Warehouses that bring racks to their pickers need a low vehicle that drives under a standing rack, lifts it, carries it off and turns it so that the wanted side faces the picker. This is a low-profile lifting robot with a turntable on top. The maker sells it from a catalogue to warehouse operators and system integrators, about 200 a year. Their own technicians look after it, so wearing parts and electronics must be within reach.

The robot finds its way by codes on the floor, one metre apart, and reads a code under the middle of each rack. It works among people on dry, dusty concrete at 5 to 40 °C. It must stop for people, also while the load comes down. Aisles are tight: the robot must be able to turn beneath a lifted rack while the rack keeps its heading.

The maker has a general engineering shop with an assembly hall, and the usual outside suppliers of castings, forgings, machined and sheet parts, plastics, rubber, gears, electronics and finishes.

| Need | Target or limit |
|---|---|
| Payload | 600 kg, centre up to 1.2 m above the floor and 100 mm off the turning axis |
| Rack, standing | footprint 1.0 × 1.0 m, underside 240 mm above the floor, 850 mm between legs |
| Rack's feet when carried | at least 25 mm off the floor |
| Lifting time, full load | at most 3 s |
| Quarter turn of a full rack | at most 3 s, turning without end |
| Travel speed, full load | at least 1.5 m/s |
| Length; circle swept in turning | at most 1,100 mm each |
| Mass | at most 190 kg |
| Floor | lips and hollows of 3 mm |
| Supply and running time | 48 V, 8 h |
| Foot on the cover | 800 N |
| Safety | ISO 3691-4 |

The designer's answer:

**What the rack asks**

The rack leaves 240 mm of height. If I stay at 210, I pass with 30 to spare, and a 60 mm stroke brings the top to 270, so the feet hang 30 clear. The moving top adds about 40 kg, so the lift raises 640 kg, or 6.3 kN. With a 150 kg robot the wheels carry 750 kg, or 7.4 kN.

The hard case is a tall load that stands off centre. At 100 mm it makes 0.59 kN m, and a 1.5 m/s² stop with the load raised adds 600 × 1.5 × 1.0 = 0.9 kN m.

**Keeping grip under a changing load**

The body must turn about the turntable's axis, so two driven wheels stand on that line, 672 apart, with castors before and behind. On a rigid frame a 3 mm hollow would take a driven wheel off the floor. Springs over the driven wheels lose too: they can't press harder than the empty robot weighs, 1.5 kN, and the lip below needs about 2.3 kN at a grip of 0.5.

Instead a rocker on each side joins a driven wheel to a front castor, so the load itself makes the grip. The two rear castors share a beam that swings about the long axis, which leaves three points of support. The rockers pivot 150 ahead of the axle. With the castors trailing, the driven wheels then carry 0.70 × 132/282, a third of the weight. Two degrees of swing give 5 mm at the wheel. Pivots further forward would take grip; further back, the frame would pitch sooner.

Braking sets the ramp. About the pivots, a load 100 forward holds the tail down with 5.9 kN × 0.05 + 1.5 kN × 0.15 = 515 N m. At 0.6 m/s² the tall load tips with 600 × 0.6 × 1.14 = 410 N m, so that is the laden ramp, for a bumper stop too. Spring brakes of 2.5 N m, usual in such motors, would give about 1.5 m/s² and 1,030 N m, and a bumper stop with the drives' full current still more: the frame would pitch up to 2 degrees, onto pins with polyurethane sleeves, and could throw a tall rack onto someone. So the wheel motors' brakes have fewer springs, for 0.6 N m. Through the 15:1 reducers they hold back 2 × 0.6 × 15 / (0.9 × 0.085) = 235 N, which with 150 N of rolling makes 0.51 m/s². Lift and disc I still size for 1.5 m/s², to have something in hand. The scanner has to stop the robot before the bumper touches anyone, so it must watch at least 2.2 m ahead, further if worn spring brakes stop the robot more softly, plus the way run before the brakes bite.

Each wheel has a 750 W servo motor and a 15:1 hub reducer. Rated torque is 2.39 × 15 × 0.9 = 32 N m, or 760 N from both 170 mm wheels. Rolling at 2 % takes 150 N and the ramp 450 N. The motor's 3,300 rpm gives 1.95 m/s empty; 1.5 m/s needs 2,530 rpm.

**Lifting in 120 mm of height**

Between the base plate and the lowered lift plate there are 121 mm. A scissor with 300 mm arms, 60 high at the start, would need 6.3/0.20 = 31 kN of push, and would fill the middle, where the cameras look. Four screws would leave the middle free, but have to be braked into each end of the stroke and need their own synchronising drive.

I choose four cranks of 30 mm throw on two cross shafts, with 80 mm links. Half a turn gives the 60 mm. Both ends lie at dead centre, so the rack is picked up and set down gently and the brake is unloaded. The greatest lever is 32 mm, so the cranks need 6.3 kN × 32 = 200 N m. A third 750 W motor with a 70:1 gearbox and a 36:20 gear pair gives 252 N m, limited by the gearbox. Its spring brake keeps the full 2.5 N m, as the load can ask 200/126 = 1.6 N m of it. Two idlers turn the front shaft against the rear one. Without that, the slanting links would push the plate sideways with up to 6.3 × 0.40 = 2.5 kN.

Play may leave two opposite corners carrying, 370 apart. With both moments taken along that diagonal, one link gets 6.3/2 + (0.59 + 0.9)/0.37 = 7.2 kN in the hard stop. At the inner end of the crank's keyway the 25 mm shaft sees 7.2 kN × 40 mm / 1,250 mm³ = 230 MPa, so it is quenched and tempered 42CrMo4. That leaves out the keyway's notch, the torque and the daily lifts, so its fatigue has to be worked out before release. The roller bearing beside it takes 7.2 × 206/161 = 9.2 kN of its 27 kN.

Four 25 mm posts guide the plate. If one post took the whole 960 N of the hard stop, 94 mm above its root, its 22 mm spigot would see 86 MPa.

**Turning, and seeing through the middle**

A crossed roller bearing with a 115 mm bore carries the top disc and leaves room for the upward camera. The camera sits on the lift plate and doesn't turn, so no slip ring is needed and the turntable can turn without end. A 1 m square rack has 600 × 2/12 = 100 kg m²; a quarter turn in 3 s takes 70 N m. A 400 W motor through 105:1 gives 120 N m.

The ring gear lies round the bearing, not under it, which saves height. Outside its boss the aluminium disc is 8 mm thick. If a hard stop throws the whole load onto a quarter of the rim, 300 out, that is 5.9 kN × 85 / 3,600 mm³ = 140 MPa.

**Frame and skin at 200 a year**

Casting tools would serve few frames, so the frame is laser-cut S235, welded. Welding pulls, so the seats that matter are cut afterwards: post sockets, bearing bores and the pivot blocks' shouldered seats in the bulkhead. Rockers and beam are milled from 40 mm aluminium. Gears are hobbed; pivot and link pins are case-hardened and ground. Cranks and links are laser-cut S355 with reamed bores.

The shell is vacuum-formed from 5 mm ABS, which needs one forming tool, draft on every wall and routed openings. Its 644 mm bore passes the 640 mm turntable, so it lifts off without dismantling the top. The skirts are rolled 2 mm steel.

**People near it**

A laser scanner looks out of a slot in the nose. Bumper strips go round both ends, and stop buttons sit in cups at two opposite corners, inside the bumpers' line. Under the disc lies a ring that rises but doesn't turn; it keeps fingers off, and a safety edge under its rim reverses the sinking lift. Besides the bumper, the tail has only two ultrasonic sensors, so I hold reversing to 0.08 m/s, and to 0.05 with a load: the gentler laden stop takes 2 mm from there, but would take 5 of the bumper's 8 mm from 0.08. That makes docking slow, and the robot has to travel nose first. None of this feels toes under the rack's sinking feet, or someone beside its turning corners, so scanners must watch all four sides of the rack, also behind its legs, and stop lift and turntable for anyone near.

**Power and leads**

The battery is 48 V and 35 Ah, bolted down under the nose. In LiFePO4 its case would hold only 24 Ah, and a larger one won't fit between scanner, castors and lift. So it has 91 lithium-ion cells of 5 Ah, 13 in series and 7 abreast. They bear less abuse, which makes the protection board, the thermistors and the steel case matter more. Fixed leads run in tied looms, mostly under the guard ring. Leads to the lift frame are tied above and below and roll in loops of about 50 mm radius, so the stroke bends them without pulling.

**Order of building**

First comes the welded frame, then beam, lift gearbox, shafts and cranks. Setting pins hold both shafts in phase while the idlers go in. The pivot blocks follow, since they would bar the front shaft's way, then rockers and wheels. The lift plate comes down onto lugs that stand upright on pegs, and each guide housing finds its own post before it is screwed down. Turntable, skirts, battery, scanner, nose and shell close it. For service the last four come out again past the turntable.

**Check against the brief**

- Payload: to be tested at full load. The lift needs 200 of 252 N m; the disc's rim and the hard stop are the places to watch.
- Passing under and between legs: met, 210 high and 750 wide over the bumper clips.
- Feet off the floor: met on a level floor, 30 mm. Missed over hollows: with the rear castors 3 mm down, the rear feet sink 3 × 650/504 = 4 mm, and while the robot turns beneath the rack, a foot that comes to lie 707 behind the axis sinks 3 × 857/504 = 5.1 mm. So the cranks need more throw; how much more depends on what pads, disc and play give under an off-centre load, which must be reckoned.
- Lifting time: 2.5 s planned; at 3,000 rpm half a turn takes 1.3 s plus ramps. To be tested laden.
- Quarter turn: 70 of 120 N m before friction; to be tested.
- Speed: met, the motors reach 1.5 m/s with 760 N against 150 N of rolling.
- Length and swept circle: met, 967 and 994 mm. That also lets the robot turn beneath a lifted rack, whose legs' inner corners lie 600 from the axis.
- Mass: met on either figure. I reckoned with 150 kg; the pieces come nearer 165 kg, to be weighed.
- 3 mm hollows: met, 5 mm of wheel travel. 3 mm lips: missed from a standstill if the load lies 100 toward the tail, as the rear castors then need 3.4 kN × 0.46 = 1.6 kN, a grip of 0.8. With a centred load, to be tested: the front castors need 2.75 kN × 0.43 = 1.2 kN of the motors' 1.7 kN, but a grip of 0.48, which dust may deny. In both cases the controller must have the robot back off and take a run, which is still to be programmed and tried with a tall load; 0.3 m/s should do, with 34 J against 3.4 kN × 3 mm = 10 J.
- Supply: met, 48 V. Eight hours: to be tested. Steady laden travel takes 220 W at the wheels; with normal pauses I expect 122 to 163 W on average. At 163 W, the 980 Wh of a 24 Ah pack would last only six hours. Between 95 % and 10 % charge the 35 Ah pack gives 0.85 × 35 × 46.8 = 1,390 Wh, or 8.5 hours while it is fresh. Once it has lost 7 % of that, 163 W no longer lasts the eight hours. The robot must then draw less or charge in its pauses; whether the buyer allows that is still to be asked.
- Foot on the cover: to be tested; I estimate 30 MPa in the ABS and 2 mm of sinking.
- Codes, dust and 5 to 40 °C: not shown. Both cameras have to be tried with dust on their lenses, and the heat of battery and drives in the closed body at 40 °C has to be calculated.
- Service reach: met for wheels, battery and scanner; missed for all four servo drives, the bus block, the main fuse and the interface board. Each has screws under the turntable, so its disc and the ring below it have to come off first. Holes in the guard ring then let a driver through to the screws below it, also to the inner one of the lift's drive, which stands only 9 mm outside the ring's bore. Missed for both cameras too, as their screws lie under the lift plate, and for the converter, as the tail tray above it is screwed down under the disc. All of these must come out with the turntable in place; how has to be worked out.
- ISO 3691-4: missed as drawn, for the rack's unwatched feet and turning corners; where scanners can sit that also see behind its legs has to be worked out. Once that is mended, to be tested on the finished robot, the laden stops first.

The model that follows has neither the scanners round the rack, the missing reach for service nor the cranks' longer throw yet, and I won't release it without them.

design.py (build123d, millimetres) builds the pieces and their assembly, and ends with product, the parts list, where each made piece names the folder of its shop programs. Its other words: bodies: what moves as one, the first standing still; joins: how the copies of a body hold; joints: a tree, each at 0 in the pose drawn; stops: copies that meet at the end of a range; loops: pins that close a linkage; couples: gears, screws, belts and cables; rolls: how it runs on the floor; cables: drawn only; order: each copy with the way it comes from, and how far; show: about six seconds of the product at work; along: threaded on before the wire is fixed; carries: the load of its use; yearly: how many are made in a year; spec: the ratings, loads, sizes and flows of such a product; drives: what moves each axis; tools: tool points with their payload. Part 1 of 5:

FILE: design.py
"""Low-profile rotary lifting robot for 600 kg. The nose points to -x, its left side is -y."""

import math
from functools import cache

from build123d import *


# ---- Skin ----
HALF_W, NOSE_R, TAIL_R = 365, 489, 462  # plan at the seam
NOSE_CORNER, TAIL_CORNER = 50, 40
BELLY, SEAM, DECK, TOP = 15, 58, 207, 210  # heights
GAP = 0.5  # half a panel gap
WALL, FASCIA_WALL = 3.4, 2.7  # 5 and 4 sheet, as formed; the deck bears a foot
END_DRAFT, SIDE_DRAFT, FLARE_DRAFT = 2.5, 4.5, 1.5
DISH_R, DISH_UNDER, DISH_FLAT_R = 323, 181, 250  # the dish that is formed round the turntable
SHELL_BORE = 644  # cut through the dish, so that the shell lifts off past the turntable
DISH_Z, BRIM = DISH_UNDER + WALL, 8
AXLE_Z, ARCH_R, FLARE_W = 85, 90, 17
BROW_Z = 165  # the nose falls to this height at the wall
NOSE_SLOPE = [(0, 0.75), (50, 0.56), (185, 0.52), (225, 0.42)]  # y and slope of the nose's facet, which meets the bonnet in a V
HOOD_FROM, HOOD_RUN, HOOD_DROP, WING_DROP = -290, 170, 26, 35  # the bonnet stands above the wings
SHOULDER = [(-490, 150, 140), (-440, 190, 148), (-360, 230, 162), (-290, 272, 177), (-210, 302, 187), (-95, 326, 194), (0, 333, 196), (160, 305, 197), (280, 265, 197), (470, 240, 195)]  # x, y of the upper crease, z of the shoulder
SHOULDER_EDGE, BROW_EDGE = 9, 6
SCOOP, SCOOP_FLOOR = [(-270, 0), (-150, 3), (0, 1.5), (172, 5), (190, 0)], 0.6  # x and depth of the scoop along each shoulder; where its floor lies between crease and wall
RIDGE = [(-462, 172, 0), (-440, 181, 2), (-390, 199, 5), (-350, 214, 3), (-320, 225, 0.7), (-295, 233, 0)]  # x, y and height of the bonnet's side ridges
FIN = [(-464, 0), (-440, 3), (-400, 5), (-365, 3), (-340, 0)]  # x and height of the centre fin
RIDGE_W, FIN_W = 20, 15  # the formed sheet rounds the creases
PATCHES = (30, 63, 90, 118, 163)  # angles at which the skin's patches meet
TAIL_DIP, TAIL_DIP_FROM, TAIL_DIP_Y, HUMP_Y = 6, 250, 205, 240  # the rear deck lies lower between two humps
TAIL_BROW_Z, HUMP_BROW_Z, TAIL_SLOPE = 185, 195, 0.4
FASCIA_TOP, FASCIA_END, FASCIA_END_TOP, FASCIA_CORNER = 158, -324, -348, 8
SLOT_Z0, SLOT_Z1, SLOT_BACK = 122, 150, -360
CHIN = [(0, 73), (140, 73), (165, 83), (188, 104), (215, 108)]  # y and z of the step in the fascia
CHIN_STEP, CHIN_END_Y = 2, 212
LAMP = [(-421, 216), (-448, 218), (-383, 316), (-368, 312), (-303, 317), (-314, 303), (-358, 288)]  # in plan
LAMP_CORNER, LENS_PLAY, LENS_LIP = 3.5, 0.5, 6
HATCH_ANGLE, HATCH_W, HATCH_Z0, HATCH_Z1, HATCH_CORNER, HATCH_T = 212.5, 116, 45, 102, 14, 3.5
PORT_Z, PORT_W, PORT_H, PORT_CORNER = 80, 66, 30, 6  # the opening behind the hatch
TONGUE_PLAY, TONGUE_T, TONGUE_DEEP, TONGUE_LEAD = 0.4, 2.5, 8, 1.5  # the hatch's rim in that opening
MAGNET_D, MAGNET_T, MAGNET_Z, MAGNET_SPREAD = 8, 2, 52, 4
GATE_Y, GATE_Z, GATE_CORNER = 125, 124, 12  # the opening for the tail panel
BUTTON_SPOTS = [(147.5, 88), (-40, 150)]  # angle and height of the stop buttons, at the front right and the rear left corner
CUP_W, CUP_H, CUP_CORNER, CUP_PLAY, CUP_T, CUP_RIM, BUTTON_PROUD = 72, 44, 18, 0.3, 2, 5, 5  # each lies in a cup, and ends inside the bumper's line
SHELL_SCREW_X, SHELL_SCREW_UP, SHELL_HOLE = -274, 8, 5  # up the wall from the seam
TAIL_SCREW_ANGLE = 20
SKIRT_T, SKIRT_HEM, SKIRT_TIP_X, NOTCH_X0, NOTCH_X1, NOTCH_Z = 2, 21, 64, 255, 290, 43
SKIRT_SCREW_X, SKIRT_SCREW_Z, END_SCREW_Z = 222, 26, 42
BUMPER_Z0, BUMPER_Z1, BUMPER_DEEP = 20, 35, 8
CLIP_T, CLIP_X0, CLIP_X1, CLIP_TAB, CLIP_Y, CLIP_H = 1.5, 263, 284, 11, 375, 16
CLIP_FOOT, CLIP_LIP, CLIP_HOLES = 42, 14, (25, 36)  # inward from the clip's face

# ---- Turntable ----
TABLE_R, RING_R, WELL_R, THROAT_R = 320, 187, 102, 52
PADS, PAD_T, PAD_GAP, PAD_CELLS, PAD_RINGS, GROOVE_W, GROOVE_DEEP = 8, 5, 4, 7, (215, 245, 280), 3, 1.5
TABLE_TURN = 22.5  # of the seams against the body
RING_T, RING_SCREW_R, RING_NOTCH_W, RING_NOTCH_DEEP = 4, 181, 10, 2.5
DISC_T, DISC_TOP = 20, TOP - PAD_T
DISC_Z = DISC_TOP - DISC_T
WELL_SEAT_R, WELL_DEEP, DISC_BORE, DISC_PILOT = 120, 9, 112, 2
BOSS_R, BOSS_H, BOSS_FILLET = 215, 12, 3  # outside its boss the disc is thin and smooth underneath
THROAT_T, THROAT_DEEP, THROAT_RIBS, THROAT_RIB, THROAT_TAB_R = 3, 30, 6, 1.5, 110
SLEW_BORE, SLEW_OD, SLEW_T, SLEW_PITCH, SLEW_BOLTS, SLEW_PCD_IN, SLEW_PCD_OUT = 115, 240, 28, 178, 12, 139, 217
SLEW_Z, SLEW_PILOT = DISC_Z + DISC_PILOT - SLEW_T, SLEW_OD + 0.2
MODULE, RING_TEETH, PINION_TEETH, GEAR_TEETH = 2.5, 140, 20, 36
BACKLASH = {RING_TEETH: 0.2, PINION_TEETH: 0.2, GEAR_TEETH: 0.08}  # off each tooth; the lift's train is cut close, to keep its two shafts in phase
RING_GEAR_T, RING_GEAR_BORE, RING_GEAR_BOLT_R, FLAG_R, FLAG_D = 20, 300, 161, 160, 14
DOWEL_D, DOWEL_L, DOWEL_SEAT = 6, 32, 5.98
DOWEL_SLOT, DOWEL_SLOT_DEEP = (DOWEL_D + 2, DOWEL_D + 0.04), 14  # one dowel centres the ring gear on the disc, and the other only clocks it, in a radial slot
EYE_BOLT_R, EYE_BOLT, EYE_BOLT_THREAD = 138, 10, 18  # threads under the grey ring, to hoist the robot by
TURN_ARM, TURN_ANGLE = MODULE * (RING_TEETH + PINION_TEETH) / 2, -1.5  # the turntable's pinion stands aside for the lift's steady
TURN_PINION_W, TURN_HUB_D, TURN_PINION_L = 14, 30, 27
TURN_FACE_Z, TURN_MOTOR_Z, TURN_MOTOR_Y, TURN_RATIO = 148, 84, -62, 15

# ---- Wheels and suspension ----
WHEEL_Y, WHEEL_W, CORE_R, RIM_R, WEB_T, TREAD_EDGE = 358, 44, 77, 68, 16, 4
WHEEL_BOLTS, WHEEL_BOLT_R, BOLT_PHASE = 8, 57.5, 22.5
HUB_D, HUB_T, HUB_Y, HUB_CHAMFER, HUB_SCREW_R = 86, 9, 364, 4, 29
HUB_SCREW_ANGLES = [k * 22.5 for k in range(16) if k % 4]
LINER_R, LINER_T, LINER_Y0, LINER_Y1, LINER_END, LINER_BEND, LINER_SCREW_X = 94, 1.5, 333, 354, 36, 2, 103
ARM_T, ROCKER_Y, PIVOT_X, PIVOT_Z, SWING, BEAM_SWING = 40, 268, -150, 62, 2, 2.5
BEAM_X, FRONT_CASTOR_X, REAR_CASTOR_Y = 330, -306, 185
FRONT_CASTOR, REAR_CASTOR = dict(r=37.5, high=92, room=68), dict(r=32.5, high=82, room=66)
CASTOR_TRAIL, CASTOR_PLATE, CASTOR_HOLES = 24, 92, 72
SHOE_T, SHOE_SCREWS = 8, 40
ARM_FOOT, ROCKER_SEAT, BEAM_SEAT = 32, FRONT_CASTOR["high"] + SHOE_T, REAR_CASTOR["high"] + SHOE_T
ROCKER = [(-344, ROCKER_SEAT, 3), (-226, ROCKER_SEAT, 12), (-200, ARM_FOOT, 12), (58, ARM_FOOT, 35), (58, 138, 35), (-215, 138, 40), (-344, 122, 6)]  # x, z, radius
BEAM = [(95, ARM_FOOT, 12), (118, BEAM_SEAT, 12), (223, BEAM_SEAT, 3), (223, 112, 6), (100, 118, 40)]  # y, z, radius
PIN_D, PIN_PLAY, PIN_HEAD_D, PIN_HEAD_T, END_PLAY = 25, 0.04, 36, 5, 0.3
BUSH_OD, BUSH_L, BUSH_FLANGE_D, BUSH_FLANGE = 28, 11.5, 35, 1.5
BLOCK_W, BLOCK_H, BLOCK_BOLTS, BLOCK_THREAD = 48, 68, (22, 48), 22
BLOCK_Y = ROCKER_Y - ARM_T / 2 - BUSH_FLANGE - BLOCK_W / 2
SLEEVE_D, SLEEVE_T, STOP_HOLE, STOP_PIN_ARM, STOP_PIN_ANGLE = 38, 4, 42, 57, 135  # a cushioned pin in a wider hole ends each rocker's swing
STOP_PIN_D, STOP_PIN_PRESS = SLEEVE_D - 2 * SLEEVE_T - 0.1, 0.04  # the sleeve is bonded on
BLOCK_NOSE, BLOCK_TOE_X, BLOCK_HEEL = 23, -185, 15
SEAT_DEEP, SEAT_Y, SEAT_RUNOUT = 2, 198, 10  # a shouldered seat, milled in the welded bulkhead, sets each block's height, camber and toe
SEAT_WINDOW, SEAT_PARK = 25, 3  # width of the slot in the base plate that lets the cutter in, which comes down so far off the seat
STOP_D, STOP_T, STOP_ARM = 30, 8, 54  # the beam's rubber pads
REDUCER_FLANGE_D, REDUCER_FLANGE_T, REDUCER_BOLT_R, WHEEL_RATIO = 112, 12, 49, 15
BIG_MOTOR = dict(size=80, length=140, pilot=70, pcd=90, shaft=19, out=35)  # 750 W servo frame
SMALL_MOTOR = dict(size=60, length=125, pilot=50, pcd=70, shaft=14, out=30)  # 400 W servo frame
MOTOR_FLANGE = 8

# ---- Frame ----
BASE_T, BASE_INSET, WHEEL_NOTCH_X, WHEEL_NOTCH_Y, WINDOW_D = 6, 2.5, 70, 308, 56
FLOOR = BELLY + BASE_T
CHEEK_Y, CHEEK_T, CHEEK_X0, CHEEK_TOP = 70, 15, -178, 120
CHEEK_OUT, CHEEK_CORNER = CHEEK_Y + CHEEK_T, 18
DIP_X0, DIP_X1, DIP_Z, DIP_CORNER = 168, 248, 35, 20  # the turntable's motor and its leads pass here
LOOM_NOTCH_W, LOOM_NOTCH_Z = 70, 114  # the loom between the drives crosses the cheeks here, clear of the lift plate
BULKHEAD_X, BULKHEAD_T, BULKHEAD_TOP, BRIDGE_Z, LOOM_HOLE = -86, 12, 140, 111, (148, 76, 56, 56)
CROSS_T, CROSS_TOP, CROSS_SCREW_Y = 10, 128, 45
CROSS_X1 = BEAM_X - ARM_T / 2 - BUSH_FLANGE
CROSS_XS = (CROSS_X1 - BLOCK_W + CROSS_T / 2, CROSS_X1 - CROSS_T / 2)
LUG_W, LUG_H, SKIN_FIT = 24, 10, 0.1
RAIL_Z0, RAIL_Z1 = 18, 48
RAIL_INSET = SKIRT_T + SKIN_FIT + BASE_T
YOKE_W, YOKE_TOP, YOKE_WINDOW = 60, 73, (34, 39)
TAIL_LUG_T, TAIL_LUG_FOOT = 8, 20
SOCKET_D, SOCKET_H, SOCKET_WAY, SOCKET_BORE, SOCKET_DEEP, VENT_D = 35, 35, 20, 22, 32, 8  # the lift shafts go in over the sockets
PILLAR_FLATS, PILLAR_STUD, PILLAR_RELIEF, PILLAR_THREAD = 13, 6, (4.6, 1.5), {4: 10, 6: 14}
GUARD_R0, GUARD_R1, GUARD_Z, GUARD_T, DRIVER_HOLE = 248, 328, 178, 4, 10
HOOP_T, HOOP_TOP, HOOP_SEAM = 2, 190, 8  # the hoop in the ring's bore overlaps the raised apron; the lift edge's lead lies in its seam
GUARD_PILLARS = [(x, s * y) for x, y in ((-183, 180), (105, 270)) for s in (-1, 1)]
TAIL_PILLAR_X, TAIL_PILLAR_HOLE = 296, 18
TAIL_PILLARS = [(TAIL_PILLAR_X, s * (CHEEK_Y + CHEEK_T / 2)) for s in (-1, 1)]
NOSE_PILLARS = [(x, s * y) for x, y in ((-422, 206), (-376, 212)) for s in (-1, 1)]  # the battery slides out between them

# ---- Lift ----
STROKE, SHAFT_Z, LINK_L = 60, 72, 80
THROW, GEAR_PITCH = STROKE / 2, MODULE * GEAR_TEETH
SHAFT_X, IDLER_X = 1.5 * GEAR_PITCH, 0.5 * GEAR_PITCH
LIFT_MOTOR_X, LIFT_RATIO = SHAFT_X + MODULE * (GEAR_TEETH + PINION_TEETH) / 2, 70
GEAR_Y, GEAR_W = 43, 25
GEAR_HUB_D, GEAR_HUB_CHAMFER = 38, 2  # the collar closes over the keyway, and is chamfered to bear on the inner ring alone
KEY_TURN = 90 / GEAR_TEETH  # a quarter pitch between key and tooth lets both shafts take the same gear
SHAFT_D, SHAFT_BODY_D, SHAFT_END_Y = 25, 30, 109.5
BEARING_OD, BEARING_W, BEARING_Y, SHOULDER_D, SPACER_D, SPACER_T = 52, 15, 73, 45, 32, 2  # NUP 205
BEARING_SEATS = {-1: (BEARING_OD, 13), 1: (BEARING_OD - 0.02, 12)}  # diameter and depth; the left ring slides in H7 with 1 of float, the right one is pressed into N7
TIMING_D, TIMING_ARM = 6, 34  # two setting pins through cheek and gears hold the shafts in phase while the idlers go in
CRANK_Y, CRANK_T, CRANK_R, EYE_R = BEARING_Y + BEARING_W + SPACER_T, 20, 24, 16
KEY_W, KEY_H, KEY_SUNK, KEY_HUB, GEAR_KEY_L, CRANK_KEY_L = 8, 7, 4, 3.3, 28, 20  # DIN 6885; the cranks' keys are square-ended
GEAR_KEY_Y, CRANK_KEY_Y = GEAR_Y + 15, CRANK_Y + CRANK_KEY_L / 2
STUB_D = 20
END_CAP, PINION_CAP = (32, 8, 8), (20, 4, 5)  # diameter, thickness, screw
NEEDLE_D, NEEDLE_OD, NEEDLE_W, NEEDLE_PLAY, NEEDLE_PRESS = 40, 47, 12, 0.03, 0.04  # HK 4012, on the hub of the lift's pinion
STEADY_T, STEADY_R, STEADY_TAIL, STEADY_FOOT, STEADY_TOP = 41, 30, 48, 32, 119  # the steady holds that bearing off the right cheek
STEADY_ARM, STEADY_BOLTS, STEADY_DOWEL, STEADY_DOWEL_L = 39, 60, 8, 24
LINK_T, LINK_PIN_D, LINK_PRESS, LINK_PLAY, LINK_BUSH_OD, COLLAR_D, COLLAR_L = 12, 16, 0.03, 0.03, 18, 22, 9
LINK_Y = CRANK_Y + CRANK_T + COLLAR_L + 1
CRANK_PIN_Z, LUG_PIN_Z = SHAFT_Z - THROW, SHAFT_Z - THROW + LINK_L
LIFT_Z, LIFT_T, LIFT_R = 142, 20, 240
LIFT_TOP = LIFT_Z + LIFT_T
LIFT_LUG_W, LIFT_LUG_BOLTS, LUG_FLANK, LUG_LEAD = 52, 28, 25, 3
LUG_SLOT, LUG_SLOT_DEEP = (LIFT_LUG_W + 0.6, CRANK_T + 12, 5), 4  # length, width and corner of the slot that each lug's chamfered head finds in the lift plate
PEG_X, TAB_PLAY, TAB_H, TAB_LEAD = 18, 1, 11, 3  # two pegs in each lug straddle a tab on the cheek, and keep link and lug upright until the plate is on
LIFT_WINDOW = (168, 130, 70, 20)  # y, length, width, corner
POST_X, POST_Y, POST_D, POST_PLAY, POST_TOP, POST_SPIGOT, POST_PRESS = 120, 172, 25, 0.08, 182, 30, 0.03
GUIDE_D, GUIDE_Z, GUIDE_FLANGE_D, GUIDE_FLANGE_T, GUIDE_PCD, GUIDE_BUSH_L = 36, 80, 58, 6, 47, 20
SHIELD_R0, SHIELD_R1, SHIELD_T, SHIELD_POST, SHIELD_POST_R = 222, TABLE_R - 1, 2, 30, 231  # a ring under the disc that rises with it, but doesn't turn
SHIELD_Z = LIFT_TOP + SHIELD_POST
EDGE_W, EDGE_DEEP, EDGE_ANGLE, EDGE_GAP, EDGE_HOLE_R, EDGE_HOLE = 15, 8, -20, 2, 222, 10  # the safety edge under its rim, where its ends meet, and its lead's hole in the lift plate
APRON_T, APRON_Z0, APRON_Z1, APRON_SCREWS, APRON_SEAM = 1.5, 128, SHIELD_Z - GAP, 6, 1
APRON_NOTCH, APRON_NICK = (96, 5), (6, 5)  # over each wheel motor, and for the safety edge's lead
APRON_R = LIFT_R + 0.2
SENSOR_ARM, SENSOR_PAST, SENSOR_D = 34, 22, 8  # each end sensor lies so many degrees past dead centre, where the crank's eye covers it and the lug does not
GEARBOX_L, GEARBOX_FRAME, GEARBOX_PILOT, GEARBOX_PCD, GEARBOX_SHAFT, GEARBOX_SEAT, GEARBOX_THREAD = 120, 80, 60, 70, 22, 4, 12
ANGLE_BOX_D, ANGLE_BOX_PILOT, ANGLE_BOX_PCD, ANGLE_BOX_SHAFT = 60, 40, 52, 14

# ---- Electrics ----
SHEET_T, SHEET_BEND = 2, 2
SLOT_T, SLOT_INSET, SCANNER_HOLE = 5, 0.1, 68
SCANNER_X, SCANNER_Z, SCANNER_HOLES = -440, 66, (44, 44)
STAND_L, STAND_W, STAND_FOOT, STAND_HOLES = 60, 84, 22, (40, 108)
CAMERA_Z, CAMERA_HOLES, CAMERA_D = 61, (68, 40), 52
TRAY_X0, TRAY_WING_X, TRAY_Y, PANEL_X, PANEL_Y, PANEL_Z = 258, 384, 235, 424, 140, 92
TRAY_TOP, TRAY_FOOT, TRAY_FOOT_Y, TRAY_FOOT_CUT = CROSS_TOP + SHEET_T, 18, 79, (14, 42)
TRAY_SLOTS, TRAY_SLOT = [(394, -60), (394, 60)], (100, 26)
SONAR_Y, SWITCH_Y, START_Z, RELEASE_Z, PANEL_HOLE = 102, 57, 108, 76, 22.3  # 22 mm panel devices
CHARGE_HOLES, CHARGE_WINDOW = (48, 30), (34, 18)
SERVICE_R, SERVICE_W, SERVICE_FOOT, SERVICE_HOLES = 461, 36, 17, 22
BOARD_AT, BOARD_SIZE, BOARD_HOLES, BOARD_T, BOARD_CORNER, BOARD_STANDOFF = (324, 0), (100, 130), (90, 120), 1.6, 3, 10
LAMP_BOARD_SIZE, LAMP_BOARD_HOLES, LAMP_BOARD_R, LAMP_BOARD_ANGLE, LAMP_PILOT = (26, 80), 70, 460, 33.5, 1.7
BOARD_HOLE, LAMP_BOARD_HOLE = 3.2, 2.5
BOARD_PLUGS = {"supply": (38, -36), "controller": (-6, 55), "relay": (-14, -55), "drives": (-40, -36), "start": (38, 36), "left lamp": (-40, 24), "right lamp": (-40, 39), "bottom": (-40, -18), "top": (-40, -4), "home": (-40, 10)}
LAMP_PLUG = (-8, 0)
EAR_T, EAR_L = 3, 13
# Bought boxes that stand on screwed ears: length, width, height; and x, y and turn of each
DRIVE, DRIVES = (110, 34, 70), [(79, -210, 90), (79, 210, 90), (140, 277, 90), (198, -232, 0)]
CONTACTOR, CONTACTORS = (44, 44, 56), [(148, -322, 0), (222, -322, 0)]
BUS, BUS_AT = (112, 30, 36), (200, -276, 0)
CHARGE_RELAY, CHARGE_RELAY_AT = (42, 30, 36), (305, -280, 0)
FUSE, FUSE_AT = (50, 22, 22), (-246, -190, 0)
CONVERTER, CONVERTER_AT = (140, 50, 30), (392, 0, 90)
CONTROLLER, CONTROLLER_AT = (116, 100, 40), (324, 158, -90)
SAFETY, SAFETY_AT = (96, 80, 38), (324, -168, -90)
BATTERY, BATTERY_X, BATTERY_HOLES, BATTERY_EAR_X, BATTERY_EAR_T = (190, 350, 92), -297, (70, 370), -38, 4
LOOM_D, LEADS_D, FLEX_D = 16, 12, 5  # the bundles that the ties are drawn round
SIDE_LOOM_Y, SIDE_TIE_X, CORNER_LOOM_R, CORNER_TIE_ANGLES, CROSS_LOOM_X = 294, 55, 300, (55, 132), 69
FLOOR_TIE_SPOTS, TRAY_TIE_SPOT = [(-66, -34), (85, -8), (190, 0)], (369, -175)
LOOPS = {"turn": (152, -38, 180, 30), "camera": (18, -54, 180, 25), "home": (-190, -30, 270, 15)}  # leads to the lift frame are tied above and below: x, y, the way the loop bulges, and its straight run
TIE_W, TIE_T, TIE_HEAD, TIE_HOLE, TIE_EYE_T = 3.6, 1.2, (4.6, 8.8, 6.4), 4.4, 1.8

# ---- Screws: head diameter, head height, key ----
HEADS = {
    "ISO4762": {3: (5.5, 3, 2.5), 4: (7, 4, 3), 5: (8.5, 5, 4), 6: (10, 6, 5), 8: (13, 8, 6), 10: (16, 10, 8)},
    "ISO7380": {3: (5.7, 1.65, 2), 4: (7.6, 2.2, 2.5), 5: (9.5, 2.75, 3), 6: (10.5, 3.3, 4), 8: (14, 4.4, 5)},
    "ISO10642": {4: (8.96, 2.48, 2.5), 5: (11.2, 3.1, 3), 6: (13.44, 3.72, 4), 8: (17.92, 4.96, 5)},
}
PITCH = {3: 0.5, 4: 0.7, 5: 0.8, 6: 1, 8: 1.25, 10: 1.5}
CLEAR = {3: 3.4, 4: 4.5, 5: 5.5, 6: 6.6, 8: 9, 10: 11}
TAP_DRILL = {3: 2.5, 4: 3.3, 5: 4.2, 6: 5, 8: 6.8, 10: 8.5}
CIRCLIPS = {25: (23.9, 1.2, 3, 4.4), 16: (15.2, 1, 2.2, 3.7)}  # DIN 471: groove, thickness, width, lug
LEAD = 0.5  # lead-in chamfer

UP, DOWN = (Align.CENTER, Align.CENTER, Align.MIN), (Align.CENTER, Align.CENTER, Align.MAX)
X, Y, Z = Vector(1, 0, 0), Vector(0, 1, 0), Vector(0, 0, 1)
SIDES = (-1, 1)  # left, right
CORNERS = [(e, s) for e in (-1, 1) for s in SIDES]  # front left, front right, rear left, rear right


# ======================= Geometry shared by the pieces =======================
def polar(r, degrees):
    return r * math.cos(math.radians(degrees)), r * math.sin(math.radians(degrees))


def radial(degrees):
    return Vector(*polar(1, degrees), 0)


def ring(r, count, start=0, about=(0, 0)):
    return [(about[0] + x, about[1] + y) for x, y in (polar(r, start + 360 * k / count) for k in range(count))]


def grid(pitch, about=(0, 0)):
    return [(about[0] + a * pitch[0] / 2, about[1] + b * pitch[1] / 2) for a, b in CORNERS]


def face_at(x, y, z, out, along=None):
    """A place whose z points along out."""
    return Plane((x, y, z), along or (Z if abs(out.X) > 0.9 else X), out).location


def ears(size, place):
    """The two screw holes of a bought box."""
    return [(place[0] + x, place[1] + y) for x, y in ring((size[0] + EAR_L) / 2, 2, place[2])]


def bore(d, depth, lead=0):
    """A hole down from each current location."""
    Cylinder(d / 2, depth, align=DOWN, mode=Mode.SUBTRACT)
    if lead:
        Cone(d / 2, d / 2 + lead, lead, align=DOWN, mode=Mode.SUBTRACT)


def tapped(d, depth):
    """A blind thread, drilled three pitches deeper."""
    bore(d, depth)
    bore(TAP_DRILL[d], depth + 3 * PITCH[d])


def countersunk(d, depth):
    bore(CLEAR[d], depth, (HEADS["ISO10642"][d][0] - CLEAR[d]) / 2)


def rounded(corners):
    """An outline through (u, v, corner radius)."""
    with BuildSketch() as outline:
        Polygon(*[c[:2] for c in corners], align=None)
        for u, v, radius in corners:
            if radius:
                fillet(outline.vertices().sort_by_distance((u, v, 0))[0], radius)
    return outline.sketch


def half_section(profile):
    """A face for revolving about z, through (r, z)."""
    with BuildSketch(Plane.XZ) as section:
        Polygon(*profile, align=None)
    return section.sketch


def strip(corners, thickness, radius):
    """The section of a bent sheet, from its centre line."""
    with BuildSketch() as section:
        with BuildLine():
            FilletPolyline(*corners, radius=radius + thickness / 2)
        trace(line_width=thickness)
    return section.sketch


def lever(r0, r1, length):
    """Two eyes joined by tangents; the second lies at +x."""
    lean = math.degrees(math.acos((r0 - r1) / length))
    (x0, y0), (x1, y1) = polar(r0, lean), polar(r1, lean)
    with BuildSketch() as outline:
        with BuildLine():
            ThreePointArc((x0, y0), (-r0, 0), (x0, -y0))
            Line((x0, -y0), (length + x1, -y1))
            ThreePointArc((length + x1, -y1), (length + r1, 0), (length + x1, y1))
            Line((length + x1, y1), (x0, y0))
        make_face()
    return outline.sketch


def spur(teeth):
    """An involute wheel of 20 degrees with a tooth on +x."""
    pitch = MODULE * teeth / 2
    base, tip, root = pitch * math.cos(math.radians(20)), pitch + MODULE, pitch - 1.25 * MODULE
    involute = lambda r: math.degrees(math.tan(a := math.acos(min(base / r, 1))) - a)
    half = lambda r: math.degrees((math.pi * MODULE / 2 - BACKLASH[teeth]) / (2 * pitch)) + involute(pitch) - involute(r)
    start = max(base, root)
    radii = [start + (tip - start) * k / 4 for k in range(5)]
    with BuildSketch() as wheel:
        with BuildLine():
            for turn in (360 * k / teeth for k in range(teeth)):
                for way in (-1, 1):
                    Spline(*[polar(r, turn + way * half(r)) for r in radii])
                    if start > root:
                        Line(polar(root, turn + way * half(start)), polar(start, turn + way * half(start)))
                ThreePointArc(*[polar(tip, turn + way * half(tip)) for way in (-1, 0, 1)])
                ThreePointArc(polar(root, turn + half(start)), polar(root, turn + 180 / teeth), polar(root, turn + 360 / teeth - half(start)))
        make_face()
    return wheel.sketch


def keyway(d, width, depth, length, turn=0):
    """Cuts a hub's keyway toward +x."""
    with Locations(Rot(0, 0, turn)):
        Box(d / 2 + depth, width, length, align=(Align.MIN, Align.CENTER, Align.MIN), mode=Mode.SUBTRACT)


# ======================= Skin =======================
def ease(t):
    t = min(max(t, 0), 1)
    return t * t * (3 - 2 * t)


def ramp(t, knee):
    """0 below zero and t above it, with the knee blended."""
    return 0 if t <= -knee else t if t >= knee else (t + knee) ** 2 / (4 * knee)


def row(rows, x, column=1, knee=12):
    """A column of a table at x, with the knees blended."""
    rates = [0, *((b[column] - a[column]) / (b[0] - a[0]) for a, b in zip(rows, rows[1:])), 0]
    return rows[0][column] + sum((rates[k + 1] - rates[k]) * ramp(x - r[0], knee) for k, r in enumerate(rows))


def plan_radius(angle, z=SEAM):
    """How far the wall stands from the axis: an end arc, a corner and a flat side, each with its draft."""
    c, s = (abs(v) for v in polar(1, angle))
    end, corner = (NOSE_R, NOSE_CORNER) if polar(1, angle)[0] < 0 else (TAIL_R, TAIL_CORNER)
    end, side = end - (z - SEAM) * math.tan(math.radians(END_DRAFT)), HALF_W - (z - SEAM) * math.tan(math.radians(SIDE_DRAFT))
    cy = side - corner
    cx = math.sqrt((end - corner) ** 2 - cy**2)
    if s * cx <= c * cy:
        return end
    if c * side <= s * cx:
        return side / s
    along = c * cx + s * cy
    return along + math.sqrt(corner**2 - (c * cy - s * cx) ** 2)


def wall_radius(angle, z):
    """The wall with the flare round the wheel arch."""
    r = plan_radius(angle, z)
    x, y = polar(r, angle)
    flare = (z - SEAM) * (math.tan(math.radians(SIDE_DRAFT)) - math.tan(math.radians(FLARE_DRAFT)))
    return r + flare * ease((ARCH_R + FLARE_W - math.hypot(x, z - AXLE_Z)) / (FLARE_W + 3))


def roof(angle, r):
    """Height of the deck, with bonnet, shoulders, scoops, nose, tail and creases."""
    x, y = polar(r, angle)
    y, hump = abs(y), ease((abs(y) - TAIL_DIP_Y) / (HUMP_Y - TAIL_DIP_Y))
    off_ridge = (y - row(RIDGE, x)) / RIDGE_W
    z = DECK - (HOOD_DROP + (WING_DROP - HOOD_DROP) * ease(off_ridge)) * (max(HOOD_FROM - x, 0) / HOOD_RUN) ** 2
    crease, shoulder = row(SHOULDER, x, 1, 30), row(SHOULDER, x, 2, 30)
    down = ramp(y - crease, 4) / (HALF_W - 10 - crease)
    z -= (z - shoulder) * down + row(SCOOP, x, 1, 6) * (down - ramp(down - SCOOP_FLOOR, 0.12) / (1 - SCOOP_FLOOR)) / SCOOP_FLOOR
    z -= TAIL_DIP * (1 - hump) * ease((x - TAIL_DIP_FROM) / HOOD_RUN)
    if x < 0:
        bevel = BROW_Z + row(NOSE_SLOPE, y) * (NOSE_R - 3 - r)
    else:
        bevel = TAIL_BROW_Z + (HUMP_BROW_Z - TAIL_BROW_Z) * hump + TAIL_SLOPE * (TAIL_R - 3 - r)
    z -= ramp(z - bevel, 2.2)
    z += row(RIDGE, x, 2) * ease(1 - abs(off_ridge))
    return z + row(FIN, x) * ease(1 - y / FIN_W)


def blend(a, corner, b, count):
    """Points of an arc that rounds a corner from a to b."""
    weight = math.dist(a, b) / (math.dist(a, corner) + math.dist(corner, b))
    shares = [((1 - t) ** 2, 2 * weight * t * (1 - t), t * t) for t in (k / (count - 1) for k in range(count))]
    return [tuple((u * p + v * q + w * s) / (u + v + w) for p, q, s in zip(a, corner, b)) for u, v, w in shares]


def shell_profile(angle, hem):
    """Runs of (r, z) from the floor of the dish over the deck and down the wall to the height hem."""
    r, z = plan_radius(angle), DECK
    for _ in range(4):
        r = plan_radius(angle, z)
        z = roof(angle, r)
    edge = BROW_EDGE + (SHOULDER_EDGE - BROW_EDGE) * ease((polar(r, angle)[0] - FASCIA_END_TOP) / 100)  # the brow is crisper than the shoulders
    rim = DISH_R + 1.2
    deck = [(s, roof(angle, s)) for s in (rim + BRIM + (r - edge - rim - BRIM) * k / 17 for k in range(18))]
    wall = [(wall_radius(angle, h), h) for h in (z - edge + (hem - z + edge) * k / 17 for k in range(18))]
    lip = (rim, deck[0][1] + (deck[0][1] - roof(angle, rim + BRIM + 1)) * BRIM)
    cove = blend((DISH_R - 5, DISH_Z), (DISH_R, DISH_Z), (DISH_R + 0.2, DISH_Z + 5), 4)
    brim = blend((rim - 0.3, lip[1] - BRIM), lip, deck[0], 5)
    return [[(DISH_FLAT_R, DISH_Z), cove[0]], cove, [cove[-1], brim[0]], brim, deck, blend(deck[-1], (r, z), wall[0], 7), wall]


def sunk(net, depth, mirrored=True):
    """A net of surface points moved inward along its normals."""
    flip = lambda section: [Vector(p.X, -p.Y, p.Z) for p in section]
    padded = [flip(net[1]) if mirrored else net[0], *net, flip(net[-2]) if mirrored else net[-1]]
    out = []
    for before, here, after in zip(padded, padded[1:], padded[2:]):
        ways = [(b - a).normalized() for a, b in zip(here, here[1:])]
        ways = [a + b for a, b in zip([ways[0], *ways], [*ways, ways[-1]])]
        out.append([p - way.cross(b - a).normalized() * depth for p, way, a, b in zip(here, ways, before, after)])
    return out


@cache
def shell_net(hem=SEAM - 5):
    """The right half of the skin as points, a section a degree from tail to nose and closer at the fin, and where its runs end."""
    angles = [*range(177), 176.5, *(177 + k / 3 for k in range(10))]
    profiles = [shell_profile(angle, hem) for angle in angles]
    net = [[Vector(*polar(r, angle), z) for r, z in [runs[0][0], *(p for run in runs for p in run[1:])]] for angle, runs in zip(angles, profiles)]
    knots = [0]
    for run in profiles[0]:
        knots.append(knots[-1] + len(run) - 1)
    return net, knots


def curves(points, knots):
    return [Edge.make_line(points[a], points[b]) if b == a + 1 else Edge.make_spline(points[a : b + 1], parameters=list(range(b - a + 1))) for a, b in zip(knots, knots[1:])]


def patched(sections, breaks):
    """A solid lofted through closed sections, in patches that meet at the breaks."""
    ends = [0, *breaks, len(sections) - 1]
    skin = [face for a, b in zip(ends, ends[1:]) for face in Shell.make_loft(sections[a : b + 1]).faces()]
    return Solid(Shell([*skin, Face(sections[0]), Face(sections[-1])]))


def wall_sections(outer, inner, knots):
    return [Wire([*curves(a, knots), Edge.make_line(a[-1], b[-1]), *curves(b[::-1], [knots[-1] - k for k in knots[::-1]]), Edge.make_line(b[0], a[0])]) for a, b in zip(outer, inner)]


def lofted_wall(outer, inner, knots):
    """A solid lofted through closed sections between two nets."""
    return Solid.make_loft(wall_sections(outer, inner, knots))


def plan_corner(end):
    """Radius of an end (-1 nose, 1 tail), radius of its corners, and the centre of the right-hand corner."""
    radius, corner = (NOSE_R, NOSE_CORNER) if end < 0 else (TAIL_R, TAIL_CORNER)
    return radius, corner, end * math.sqrt((radius - corner) ** 2 - (HALF_W - corner) ** 2), HALF_W - corner


def plan_line(end, inset):
    """The plan from the middle of the right side round one end to the middle of the left."""
    radius, corner, cx, cy = plan_corner(end)
    side, scale_up = HALF_W - inset, (radius - inset) / (radius - corner)
    with BuildLine() as line:
        for s in SIDES:
            Line((0, s * side), (cx, s * side))
            TangentArc((cx, s * side), (cx * scale_up, s * cy * scale_up), tangent=(end, 0))
        ThreePointArc((cx * scale_up, cy * scale_up), (end * (radius - inset), 0), (cx * scale_up, -cy * scale_up))
    return line.line


def plan_face(inset):
    return Face(Wire([*plan_line(-1, inset).edges(), *plan_line(1, inset).edges()]))


def fascia_outline(grow):
    """Side view of the fascia, as x and z."""
    lean = (FASCIA_END - FASCIA_END_TOP) / (FASCIA_TOP - SEAM)
    return rounded([(-NOSE_R - 30, SEAM - 20, 0), (FASCIA_END + 20 * lean + grow, SEAM - 20, 0), (FASCIA_END_TOP + grow, FASCIA_TOP + grow, FASCIA_CORNER + grow), (-NOSE_R - 30, FASCIA_TOP + grow, 0)])


def gate_outline():
    """The opening for the tail panel, as y and z."""
    return rounded([(-GATE_Y, SEAM - 20, 0), (GATE_Y, SEAM - 20, 0), (GATE_Y, GATE_Z, GATE_CORNER), (-GATE_Y, GATE_Z, GATE_CORNER)])


def port_plane(reach=0):
    """Square to the wall in the middle of the port; its z points outward."""
    return Plane((*polar(reach, HATCH_ANGLE), PORT_Z), radial(HATCH_ANGLE + 90), radial(HATCH_ANGLE))


def port_outline(grow=0):
    """The opening behind the hatch."""
    with BuildSketch() as outline:
        RectangleRounded(PORT_W + 2 * grow, PORT_H + 2 * grow, PORT_CORNER + grow)
    return outline.sketch


def cup_outline(grow=0):
    """The opening for a stop button's cup; x is upright."""
    with BuildSketch() as outline:
        RectangleRounded(CUP_H + 2 * grow, CUP_W + 2 * grow, CUP_CORNER + grow)
    return outline.sketch


CUP_SEATS = [Rot(0, 0, angle) * Pos(plan_radius(angle, z), 0, z) * Rot(0, 90 - END_DRAFT, 0) for angle, z in BUTTON_SPOTS]  # on the wall, and square to it
CUP_CUTS = [Plane(seat * Rot(0, END_DRAFT, 0)) for seat in CUP_SEATS]  # the openings are cut level


def lamp_outline(grow=0):
    with BuildSketch() as outline:
        add(rounded([(x, y, LAMP_CORNER) for x, y in LAMP[::-1]]))
        if grow:
            offset(amount=grow)
    return outline.sketch


def screw_seat(reach, draft):
    """Where a shell screw bears on a drafted wall that faces +x."""
    return Pos(reach, 0, SEAM) * Rot(0, 90 - draft, 0) * Pos(-SHELL_SCREW_UP, 0, 0)


SIDE_FIXINGS = [Pos(SHELL_SCREW_X, 0, 0) * Rot(0, 0, 90 * s) for s in SIDES]
TAIL_FIXINGS = [Rot(0, 0, s * TAIL_SCREW_ANGLE) for s in SIDES]
SHELL_SCREWS = [p * screw_seat(HALF_W, SIDE_DRAFT) for p in SIDE_FIXINGS] + [p * screw_seat(TAIL_R, END_DRAFT) for p in TAIL_FIXINGS]


@cache
def make_shell():
    outer, knots = shell_net()
    with BuildPart() as shell:
        add(patched(wall_sections(outer, sunk(outer, WALL), knots), PATCHES))
        extrude(Plane.XZ * fascia_outline(GAP), amount=HALF_W + 20, both=True, mode=Mode.SUBTRACT)
        extrude(Plane.YZ.offset(PANEL_X) * gate_outline(), amount=TAIL_R, dir=X, mode=Mode.SUBTRACT)
        extrude(Pos(0, 0, SLOT_Z1) * lamp_outline(), amount=TOP - SLOT_Z1, dir=Z, mode=Mode.SUBTRACT)
        with Locations(face_at(0, HALF_W + 5, AXLE_Z, Y)):
            bore(2 * ARCH_R, 20)
        with Locations(*SHELL_SCREWS[1::2]):
            Cylinder(SHELL_HOLE / 2, 4 * WALL, mode=Mode.SUBTRACT)
        Cylinder(SHELL_BORE / 2, TOP, align=UP, mode=Mode.SUBTRACT)
        split(bisect_by=Plane.XY.offset(SEAM + GAP))
        mirror(about=Plane.XZ)
        extrude(CUP_CUTS[1] * cup_outline(), amount=3 * WALL, both=True, mode=Mode.SUBTRACT)
    return shell.part


def fascia_net(low=SEAM - 4, high=FASCIA_TOP + 4):
    """The fascia as points, from the right-hand corner round the nose to the left."""

    def radius(angle, z):
        y = abs(polar(NOSE_R, angle)[1])
        return plan_radius(angle, z) - CHIN_STEP * ease((row(CHIN, y) - z) / 9 + 0.5) * ease((CHIN_END_Y - y) / 20)

    heights = [high + (low - high) * k / 30 for k in range(31)]
    return [[Vector(*polar(radius(angle, z), angle), z) for z in heights] for angle in (130 + k * 5 / 8 for k in range(161))]


def make_fascia():
    outer = fascia_net()
    with BuildPart() as fascia:
        add(lofted_wall(outer, sunk(outer, FASCIA_WALL, False), [0, len(outer[0]) - 1]))
        extrude(Plane.XZ * fascia_outline(-GAP), amount=HALF_W + 20, both=True, mode=Mode.INTERSECT)
        split(bisect_by=Plane.XY.offset(SEAM + GAP))
        with Locations((SLOT_BACK, 0, SLOT_Z0)):
            Box(NOSE_R, 2 * HALF_W, SLOT_Z1 - SLOT_Z0, align=(Align.MAX, Align.CENTER, Align.MIN), mode=Mode.SUBTRACT)
        extrude(port_plane() * port_outline(), amount=NOSE_R + 10, mode=Mode.SUBTRACT)
        extrude(CUP_CUTS[0] * cup_outline(), amount=3 * WALL, both=True, mode=Mode.SUBTRACT)
    return fascia.part


def make_stop_cup():
    """Its rim is bonded onto the wall, which lies on z = 0."""
    deep = EMERGENCY_STOP_RISE - BUTTON_PROUD
    with BuildPart() as cup:
        extrude(cup_outline(CUP_RIM), amount=2 * CUP_T, both=True)
        with Locations(face_at(0, 0, -NOSE_R, X)):
            Cylinder(NOSE_R + SKIN_FIT + CUP_T, CUP_W, mode=Mode.INTERSECT)
            Cylinder(NOSE_R + SKIN_FIT, CUP_W, mode=Mode.SUBTRACT)
        extrude(Pos(0, 0, GAP) * cup_outline(-CUP_PLAY), amount=-GAP - deep - EMERGENCY_STOP_PANEL)
        extrude(Pos(0, 0, -deep) * cup_outline(-CUP_PLAY - CUP_T), amount=2 * deep, mode=Mode.SUBTRACT)
        with Locations((0, 0, -deep)):
            bore(EMERGENCY_STOP_D + CUP_PLAY, EMERGENCY_STOP_PANEL)
    return cup.part


@cache
def make_right_lens():
    net, knots = shell_net()
    patch = [section[knots[4] : knots[6] + 3] for section in net[130:159]]
    runs = [0, knots[5] - knots[4], knots[6] - knots[4], knots[6] + 2 - knots[4]]
    deck = [section[: runs[1] + 1] for section in patch]
    with BuildPart() as lip:  # bonded under the shell
        add(lofted_wall(sunk(deck, WALL + 0.15, False), sunk(deck, WALL + 2.2, False), runs[:2]))
        extrude(Pos(0, 0, FASCIA_TOP + 1) * lamp_outline(LENS_LIP), amount=TOP - SLOT_Z1, dir=Z, mode=Mode.INTERSECT)
    with BuildPart() as lens:
        add(lofted_wall(patch, sunk(patch, WALL + 0.8, False), runs))
        extrude(Pos(0, 0, FASCIA_TOP + GAP) * lamp_outline(-LENS_PLAY), amount=TOP - SLOT_Z1, dir=Z, mode=Mode.INTERSECT)
        add(lip.part)
    return lens.part


def make_left_lens():
    with BuildPart() as lens:
        add(mirror(make_right_lens(), about=Plane.XZ, mode=Mode.PRIVATE))
    return lens.part


def magnet_places():
    return [Rot(0, 0, HATCH_ANGLE + s * MAGNET_SPREAD) * face_at(NOSE_R, 0, MAGNET_Z, X) for s in SIDES]


def make_hatch():
    seat = lambda z: plan_radius(180, max(z, SEAM)) + 0.2
    root = port_plane(seat(PORT_Z) + 1)
    with BuildPart() as tongue:  # locates the hatch in the fascia
        extrude(root * port_outline(-TONGUE_PLAY), amount=-TONGUE_DEEP)
        chamfer(tongue.edges().group_by(root.location.z_axis)[0], TONGUE_LEAD)
        extrude(root * port_outline(-TONGUE_PLAY - TONGUE_T), amount=-TONGUE_DEEP, mode=Mode.SUBTRACT)
    with BuildPart() as hatch:
        heights = (HATCH_Z0 - 1, SEAM, HATCH_Z1 + 1)
        revolve(half_section([*((seat(z) + HATCH_T, z) for z in heights[::2]), *((seat(z), z) for z in heights[::-1])]), Axis.Z)
        with BuildSketch(Plane(Rot(0, 0, HATCH_ANGLE) * face_at(0, 0, (HATCH_Z0 + HATCH_Z1) / 2, X))):
            RectangleRounded(HATCH_Z1 - HATCH_Z0, HATCH_W, HATCH_CORNER)
        extrude(amount=NOSE_R + 10, mode=Mode.INTERSECT)
        add(tongue.part)
        with Locations(*magnet_places()):
            Cylinder(MAGNET_D / 2 + 0.1, 2 * MAGNET_T, mode=Mode.SUBTRACT)
    return hatch.part


def slot_blank(top):
    """Floor or roof of the scanner's slot."""
    with BuildSketch() as blank:
        Circle(plan_radius(180, top) - FASCIA_WALL - SLOT_INSET)
        with Locations((SLOT_BACK + SLOT_T, 0)):
            Rectangle(NOSE_R, 2 * NOSE_R, align=(Align.MAX, Align.CENTER), mode=Mode.INTERSECT)
        with Locations(*NOSE_PILLARS):
            Circle(CLEAR[6] / 2 if top == SLOT_Z0 else 6.5, mode=Mode.SUBTRACT)  # the roof's holes pass screw and driver
        if top == SLOT_Z0:
            with Locations((SCANNER_X, 0)):
                Circle(SCANNER_HOLE / 2, mode=Mode.SUBTRACT)
    return blank.sketch


def make_slot_floor():
    with BuildPart() as floor:
        extrude(slot_blank(SLOT_Z0), amount=SLOT_T)
    return floor.part


def lamp_board_places():
    return [Rot(0, 0, 180 - s * LAMP_BOARD_ANGLE) * Pos(LAMP_BOARD_R, 0, 0) for s in SIDES]


def lamp_screw_spots():
    return [tuple((place * Pos(0, s * LAMP_BOARD_HOLES / 2, 0)).position)[:2] for place in lamp_board_places() for s in SIDES]


def make_slot_roof():
    with BuildPart() as roof:
        extrude(slot_blank(SLOT_Z1 + SLOT_T), amount=SLOT_T)
        with Locations(*[(x, y, SLOT_T) for x, y in lamp_screw_spots()]):
            bore(LAMP_PILOT, SLOT_T)
    return roof.part


def slot_wall_blank():
    with BuildSketch() as blank:
        Rectangle(2 * math.floor(math.sqrt((plan_radius(180, SLOT_Z1) - FASCIA_WALL) ** 2 - SLOT_BACK**2)), SLOT_Z1 - SLOT_Z0, align=(Align.CENTER, Align.MIN))
    return blank.sketch


def make_slot_wall():
    with BuildPart() as wall:
        extrude(slot_wall_blank(), amount=SLOT_T)
    return wall.part


def skirt(end):
    radius = plan_corner(end)[0]
    with BuildPart() as band:
        extrude(Pos(0, 0, BELLY) * (plan_face(0) - plan_face(SKIRT_T)), amount=SEAM - GAP - BELLY, dir=Z)
        split(bisect_by=Plane.YZ, keep=Keep.TOP if end > 0 else Keep.BOTTOM)
        with Locations(face_at(0, HALF_W, AXLE_Z, Y)):
            bore(2 * ARCH_R, 2 * HALF_W)
        Box(2 * SKIRT_TIP_X, 2 * HALF_W, SEAM, align=UP, mode=Mode.SUBTRACT)  # blunts the tips under the arch
        with Locations((end * NOTCH_X0, 0, SKIRT_HEM)):
            Box(radius, 2 * radius, BASE_T, align=(Align.MIN if end > 0 else Align.MAX, Align.CENTER, Align.MAX), mode=Mode.SUBTRACT)
        path = Wire(plan_line(end, SKIRT_T / 2).edges())
        for ends in ((NOTCH_X0, NOTCH_X1), (path.length - NOTCH_X1, path.length - NOTCH_X0)):  # the notches for the bumper's clips
            a, b = [[path @ (s / path.length) + (path % (s / path.length)).cross(Z) * reach for reach in (-10, 10)] for s in ends]
            extrude(rounded([(p.X, p.Y, 0) for p in (*a, *b[::-1])]), amount=NOTCH_Z, dir=Z, mode=Mode.SUBTRACT)
        with Locations(*[face_at(end * SKIRT_SCREW_X, s * HALF_W, SKIRT_SCREW_Z, Y * s) for s in SIDES], face_at(end * radius, 0, END_SCREW_Z, X * end)):
            bore(CLEAR[4], 2 * SKIRT_T)
    return band.part


def make_front_skirt():
    return skirt(-1)


def make_rear_skirt():
    return skirt(1)

def bumper(end):
    """A bought safety edge; its potted ends lie in the clips."""
    radius = plan_corner(end)[0]
    with BuildPart() as edge:
        for z0, z1, deep, x in ((BUMPER_Z0, BUMPER_Z1, BUMPER_DEEP, CLIP_X1 + 1), (FLOOR + CLIP_T + 0.5, BUMPER_Z1 - 0.5, BUMPER_DEEP - 1, CLIP_X0 + 3)):
            path = Wire(plan_line(end, 0).edges())
            round_off = 0.45 * (z1 - z0)
            section = Plane.XZ * rounded([(end * radius, z0, 0), (end * (radius + deep), z0, round_off), (end * (radius + deep), z1, round_off), (end * radius, z1, 0)])
            sweep(section, path.trim(x / path.length, 1 - x / path.length))
    return edge.part


def make_front_bumper():
    return bumper(-1)


def make_rear_bumper():
    return bumper(1)


def clip_tab(hand):
    with BuildSketch() as tab:
        with Locations((hand * ((CLIP_X1 - CLIP_X0) / 2 + CLIP_TAB - 8), 0)):
            RectangleRounded(16, CLIP_H - 4 * CLIP_T - 1, 2)
    return tab.sketch


def clip(hand):
    """Its face lies on y = 0 with the flanges toward -y; the tab points along x by hand."""
    t, width = CLIP_T, CLIP_X1 - CLIP_X0
    with BuildPart() as piece:
        extrude(Plane.YZ * strip([(-CLIP_FOOT, t / 2), (-t / 2, t / 2), (-t / 2, CLIP_H - t / 2), (-CLIP_LIP, CLIP_H - t / 2)], t, t), amount=width / 2, both=True)
        extrude(Plane.XZ * Pos(0, CLIP_H / 2) * clip_tab(hand), amount=t, dir=-Y)
        with Locations(*[(0, -y, t) for y in CLIP_HOLES]):
            bore(CLEAR[4], t)
    return piece.part


def make_left_hand_clip():
    return clip(-1)


def make_right_hand_clip():
    return clip(1)


def liner_foot():
    """The flat between the liner's ring and the bend of its foot, and the x of that bend's centre."""
    cos, sin = polar(1, LINER_END)
    arm = LINER_R + LINER_T + LINER_BEND
    flat = (AXLE_Z - FLOOR - arm * sin - LINER_BEND - LINER_T) / cos
    return flat, arm * cos - flat * sin


def make_arch_liner():
    flat, bend_x = liner_foot()
    x, z = polar(LINER_R + LINER_T / 2, -LINER_END)
    cos, sin = polar(1, LINER_END)
    with BuildPart() as liner:
        with BuildSketch(Plane.XZ):
            with BuildLine():
                ThreePointArc((x, AXLE_Z + z), (0, AXLE_Z + LINER_R + LINER_T / 2), (-x, AXLE_Z + z))
                for s in SIDES:
                    leg = Line((s * x, AXLE_Z + z), (s * (x - flat * sin), AXLE_Z + z - flat * cos))
                    knee = TangentArc(leg @ 1, (s * bend_x, FLOOR + LINER_T / 2), tangent=leg % 1)
                    Line(knee @ 1, (s * (LINER_SCREW_X + 8), FLOOR + LINER_T / 2))
            trace(line_width=LINER_T)
        extrude(amount=(LINER_Y1 - LINER_Y0) / 2, both=True)
        with Locations(*[(s * LINER_SCREW_X, 0, FLOOR + LINER_T) for s in SIDES]):
            bore(CLEAR[4], LINER_T)
    return liner.part


# ======================= Welded frame =======================
CASTORS = [(FRONT_CASTOR_X, s * ROCKER_Y) for s in SIDES] + [(BEAM_X, s * REAR_CASTOR_Y) for s in SIDES]
CASTOR_SIZES = [FRONT_CASTOR, FRONT_CASTOR, REAR_CASTOR, REAR_CASTOR]
TURN_X, TURN_Y = polar(TURN_ARM, TURN_ANGLE)
POSTS = [(e * POST_X, s * POST_Y) for e, s in CORNERS]
FLOOR_BOXES = [*((DRIVE, p) for p in DRIVES), *((CONTACTOR, p) for p in CONTACTORS), (BUS, BUS_AT), (FUSE, FUSE_AT), (CONVERTER, CONVERTER_AT), (CHARGE_RELAY, CHARGE_RELAY_AT)]
FLOOR_BOX_SCREWS = [spot for size, place in FLOOR_BOXES for spot in ears(size, place)]
TRAY_BOX_SCREWS = ears(CONTROLLER, CONTROLLER_AT) + ears(SAFETY, SAFETY_AT)
CLIP_SCREWS = [(e * (CLIP_X0 + CLIP_X1) / 2, s * (CLIP_Y - y)) for e, s in CORNERS for y in CLIP_HOLES]
LINER_SCREWS = [(e * LINER_SCREW_X, s * (LINER_Y0 + LINER_Y1) / 2) for s in SIDES for e in (-1, 1)]
STAND_SCREWS = grid(STAND_HOLES, (SCANNER_X, 0))
SERVICE_SCREWS = [tuple((Rot(0, 0, HATCH_ANGLE) * Pos(SERVICE_R + SERVICE_FOOT - 7, s * SERVICE_HOLES / 2, 0)).position)[:2] for s in SIDES]
TRAY_FOOT_SCREWS = [(PANEL_X + TRAY_FOOT - 7, s * TRAY_FOOT_Y) for s in SIDES]
TRAY_SCREWS = [(x, s * CROSS_SCREW_Y) for x in CROSS_XS for s in SIDES]
BOARD_SCREWS = grid(BOARD_HOLES, BOARD_AT)
TIES = {  # the bundle, and where each tie stands under it with its screw toward x
    "guard": (LOOM_D, [
        *(face_at(e * SIDE_TIE_X, s * SIDE_LOOM_Y, GUARD_Z, -Z, -Y * s) for e, s in CORNERS),
        *(face_at(*polar(CORNER_LOOM_R, s * a), GUARD_Z, -Z, -radial(s * a)) for a in CORNER_TIE_ANGLES for s in SIDES),
    ]),
    "cheeks": (LOOM_D, [face_at(CROSS_LOOM_X, s * (CHEEK_Y + CHEEK_T / 2), LOOM_NOTCH_Z, Z, -X) for s in SIDES]),
    "tray": (LOOM_D, [face_at(*TRAY_TIE_SPOT, CROSS_TOP, -Z, X)]),
    "floor": (LEADS_D, [face_at(x, y, FLOOR, Z, Y) for x, y in FLOOR_TIE_SPOTS]),
    "dip": (LEADS_D, [face_at(TURN_ARM, -CHEEK_Y - CHEEK_T / 2, DIP_Z, Z, X)]),
    **{
        f"{name} {where}": (LEADS_D if name == "turn" else FLEX_D, [face_at(x, y, z, out, radial(way + 90))])
        for name, (x, y, way, straight) in LOOPS.items() for where, z, out in (("below", FLOOR, Z), ("above", LIFT_Z, -Z))
    },
}
TIES_BELOW, TIES_ABOVE = ([f"{name} {where}" for name in LOOPS] for where in ("below", "above"))


def tie_eye(bundle):
    return bundle / 2 + TIE_HEAD[0] + TIE_HOLE


def tie_eyes(*names):
    return [place * Pos(tie_eye(TIES[name][0]), 0, 0) for name in names for place in TIES[name][1]]


def tie_spots(*names):
    return [tuple(eye.position)[:2] for eye in tie_eyes(*names)]


BATTERY_BOLTS = grid(BATTERY_HOLES, (BATTERY_X + BATTERY_EAR_X, 0))
BASE_M4 = FLOOR_BOX_SCREWS + CLIP_SCREWS + LINER_SCREWS + STAND_SCREWS + SERVICE_SCREWS + TRAY_FOOT_SCREWS + grid(CAMERA_HOLES) + tie_spots("floor", *TIES_BELOW)
BASE_M6 = BATTERY_BOLTS + GUARD_PILLARS + NOSE_PILLARS


def base_blank():
    with BuildSketch() as blank:
        for end in (-1, 1):  # the bumper rails lie against these arcs
            with BuildSketch():
                Circle(plan_corner(end)[0] - RAIL_INSET)
                split(bisect_by=Plane.YZ, keep=Keep.TOP if end > 0 else Keep.BOTTOM)
        add(plan_face(BASE_INSET), mode=Mode.INTERSECT)
        with Locations(*[(0, s * (WHEEL_NOTCH_Y + 50)) for s in SIDES]):
            RectangleRounded(2 * WHEEL_NOTCH_X, 100, 8, mode=Mode.SUBTRACT)
        for spot, size in zip(CASTORS, CASTOR_SIZES):
            with Locations(spot):
                Circle(size["room"], mode=Mode.SUBTRACT)
        Circle(WINDOW_D / 2, mode=Mode.SUBTRACT)
        with Locations(*POSTS):  # a drift knocks a worn post out through these
            Circle(VENT_D / 2, mode=Mode.SUBTRACT)
        with Locations(*[(BLOCK_X1 - SEAT_RUNOUT - SEAT_PARK / 2, s * (SEAT_Y + BULKHEAD_Y) / 2) for s in SIDES]):
            SlotCenterToCenter(BULKHEAD_Y - SEAT_Y, SEAT_WINDOW, rotation=90, mode=Mode.SUBTRACT)
        with Locations((BATTERY_X, 0)):
            with GridLocations(0, BATTERY[1] / 2 - 10, 1, 2):
                RectangleRounded(BATTERY[0] - 50, BATTERY[1] / 2 - 45, 20, mode=Mode.SUBTRACT)  # closed by the battery's case
    return blank.sketch


def make_base_plate():
    with BuildPart() as plate:
        extrude(base_blank(), amount=BASE_T, dir=Z)
        for d, spots in ((4, BASE_M4), (6, BASE_M6)):
            with Locations(*[(x, y, BASE_T) for x, y in spots]):
                bore(d, BASE_T)
    return plate.part


SHAFT_SPOTS = [(e * SHAFT_X, SHAFT_Z) for e in (-1, 1)]
IDLER_SPOTS = [(e * IDLER_X, SHAFT_Z) for e in (-1, 1)]
SENSOR_SPOTS = [(-SHAFT_X + x, SHAFT_Z + z) for x, z in (polar(SENSOR_ARM, e * (90 + SENSOR_PAST)) for e in (-1, 1))]
TIMING_SPOTS = [(x - TIMING_ARM, z) for x, z in SHAFT_SPOTS]
GEARBOX_SPOTS = ring(GEARBOX_PCD / 2, 4, 45, (LIFT_MOTOR_X, SHAFT_Z))
STEADY_BOLT_SPOTS = [(LIFT_MOTOR_X + STEADY_ARM, SHAFT_Z + s * STEADY_BOLTS / 2) for s in SIDES]
STEADY_DOWEL_SPOTS = [(LIFT_MOTOR_X + STEADY_ARM, SHAFT_Z), (LIFT_MOTOR_X, SHAFT_Z + STEADY_ARM)]
STEADY_DOWEL_SEAT, PEG_Z = STEADY_DOWEL - 0.02, CHEEK_TOP + TAB_PLAY + DOWEL_D / 2
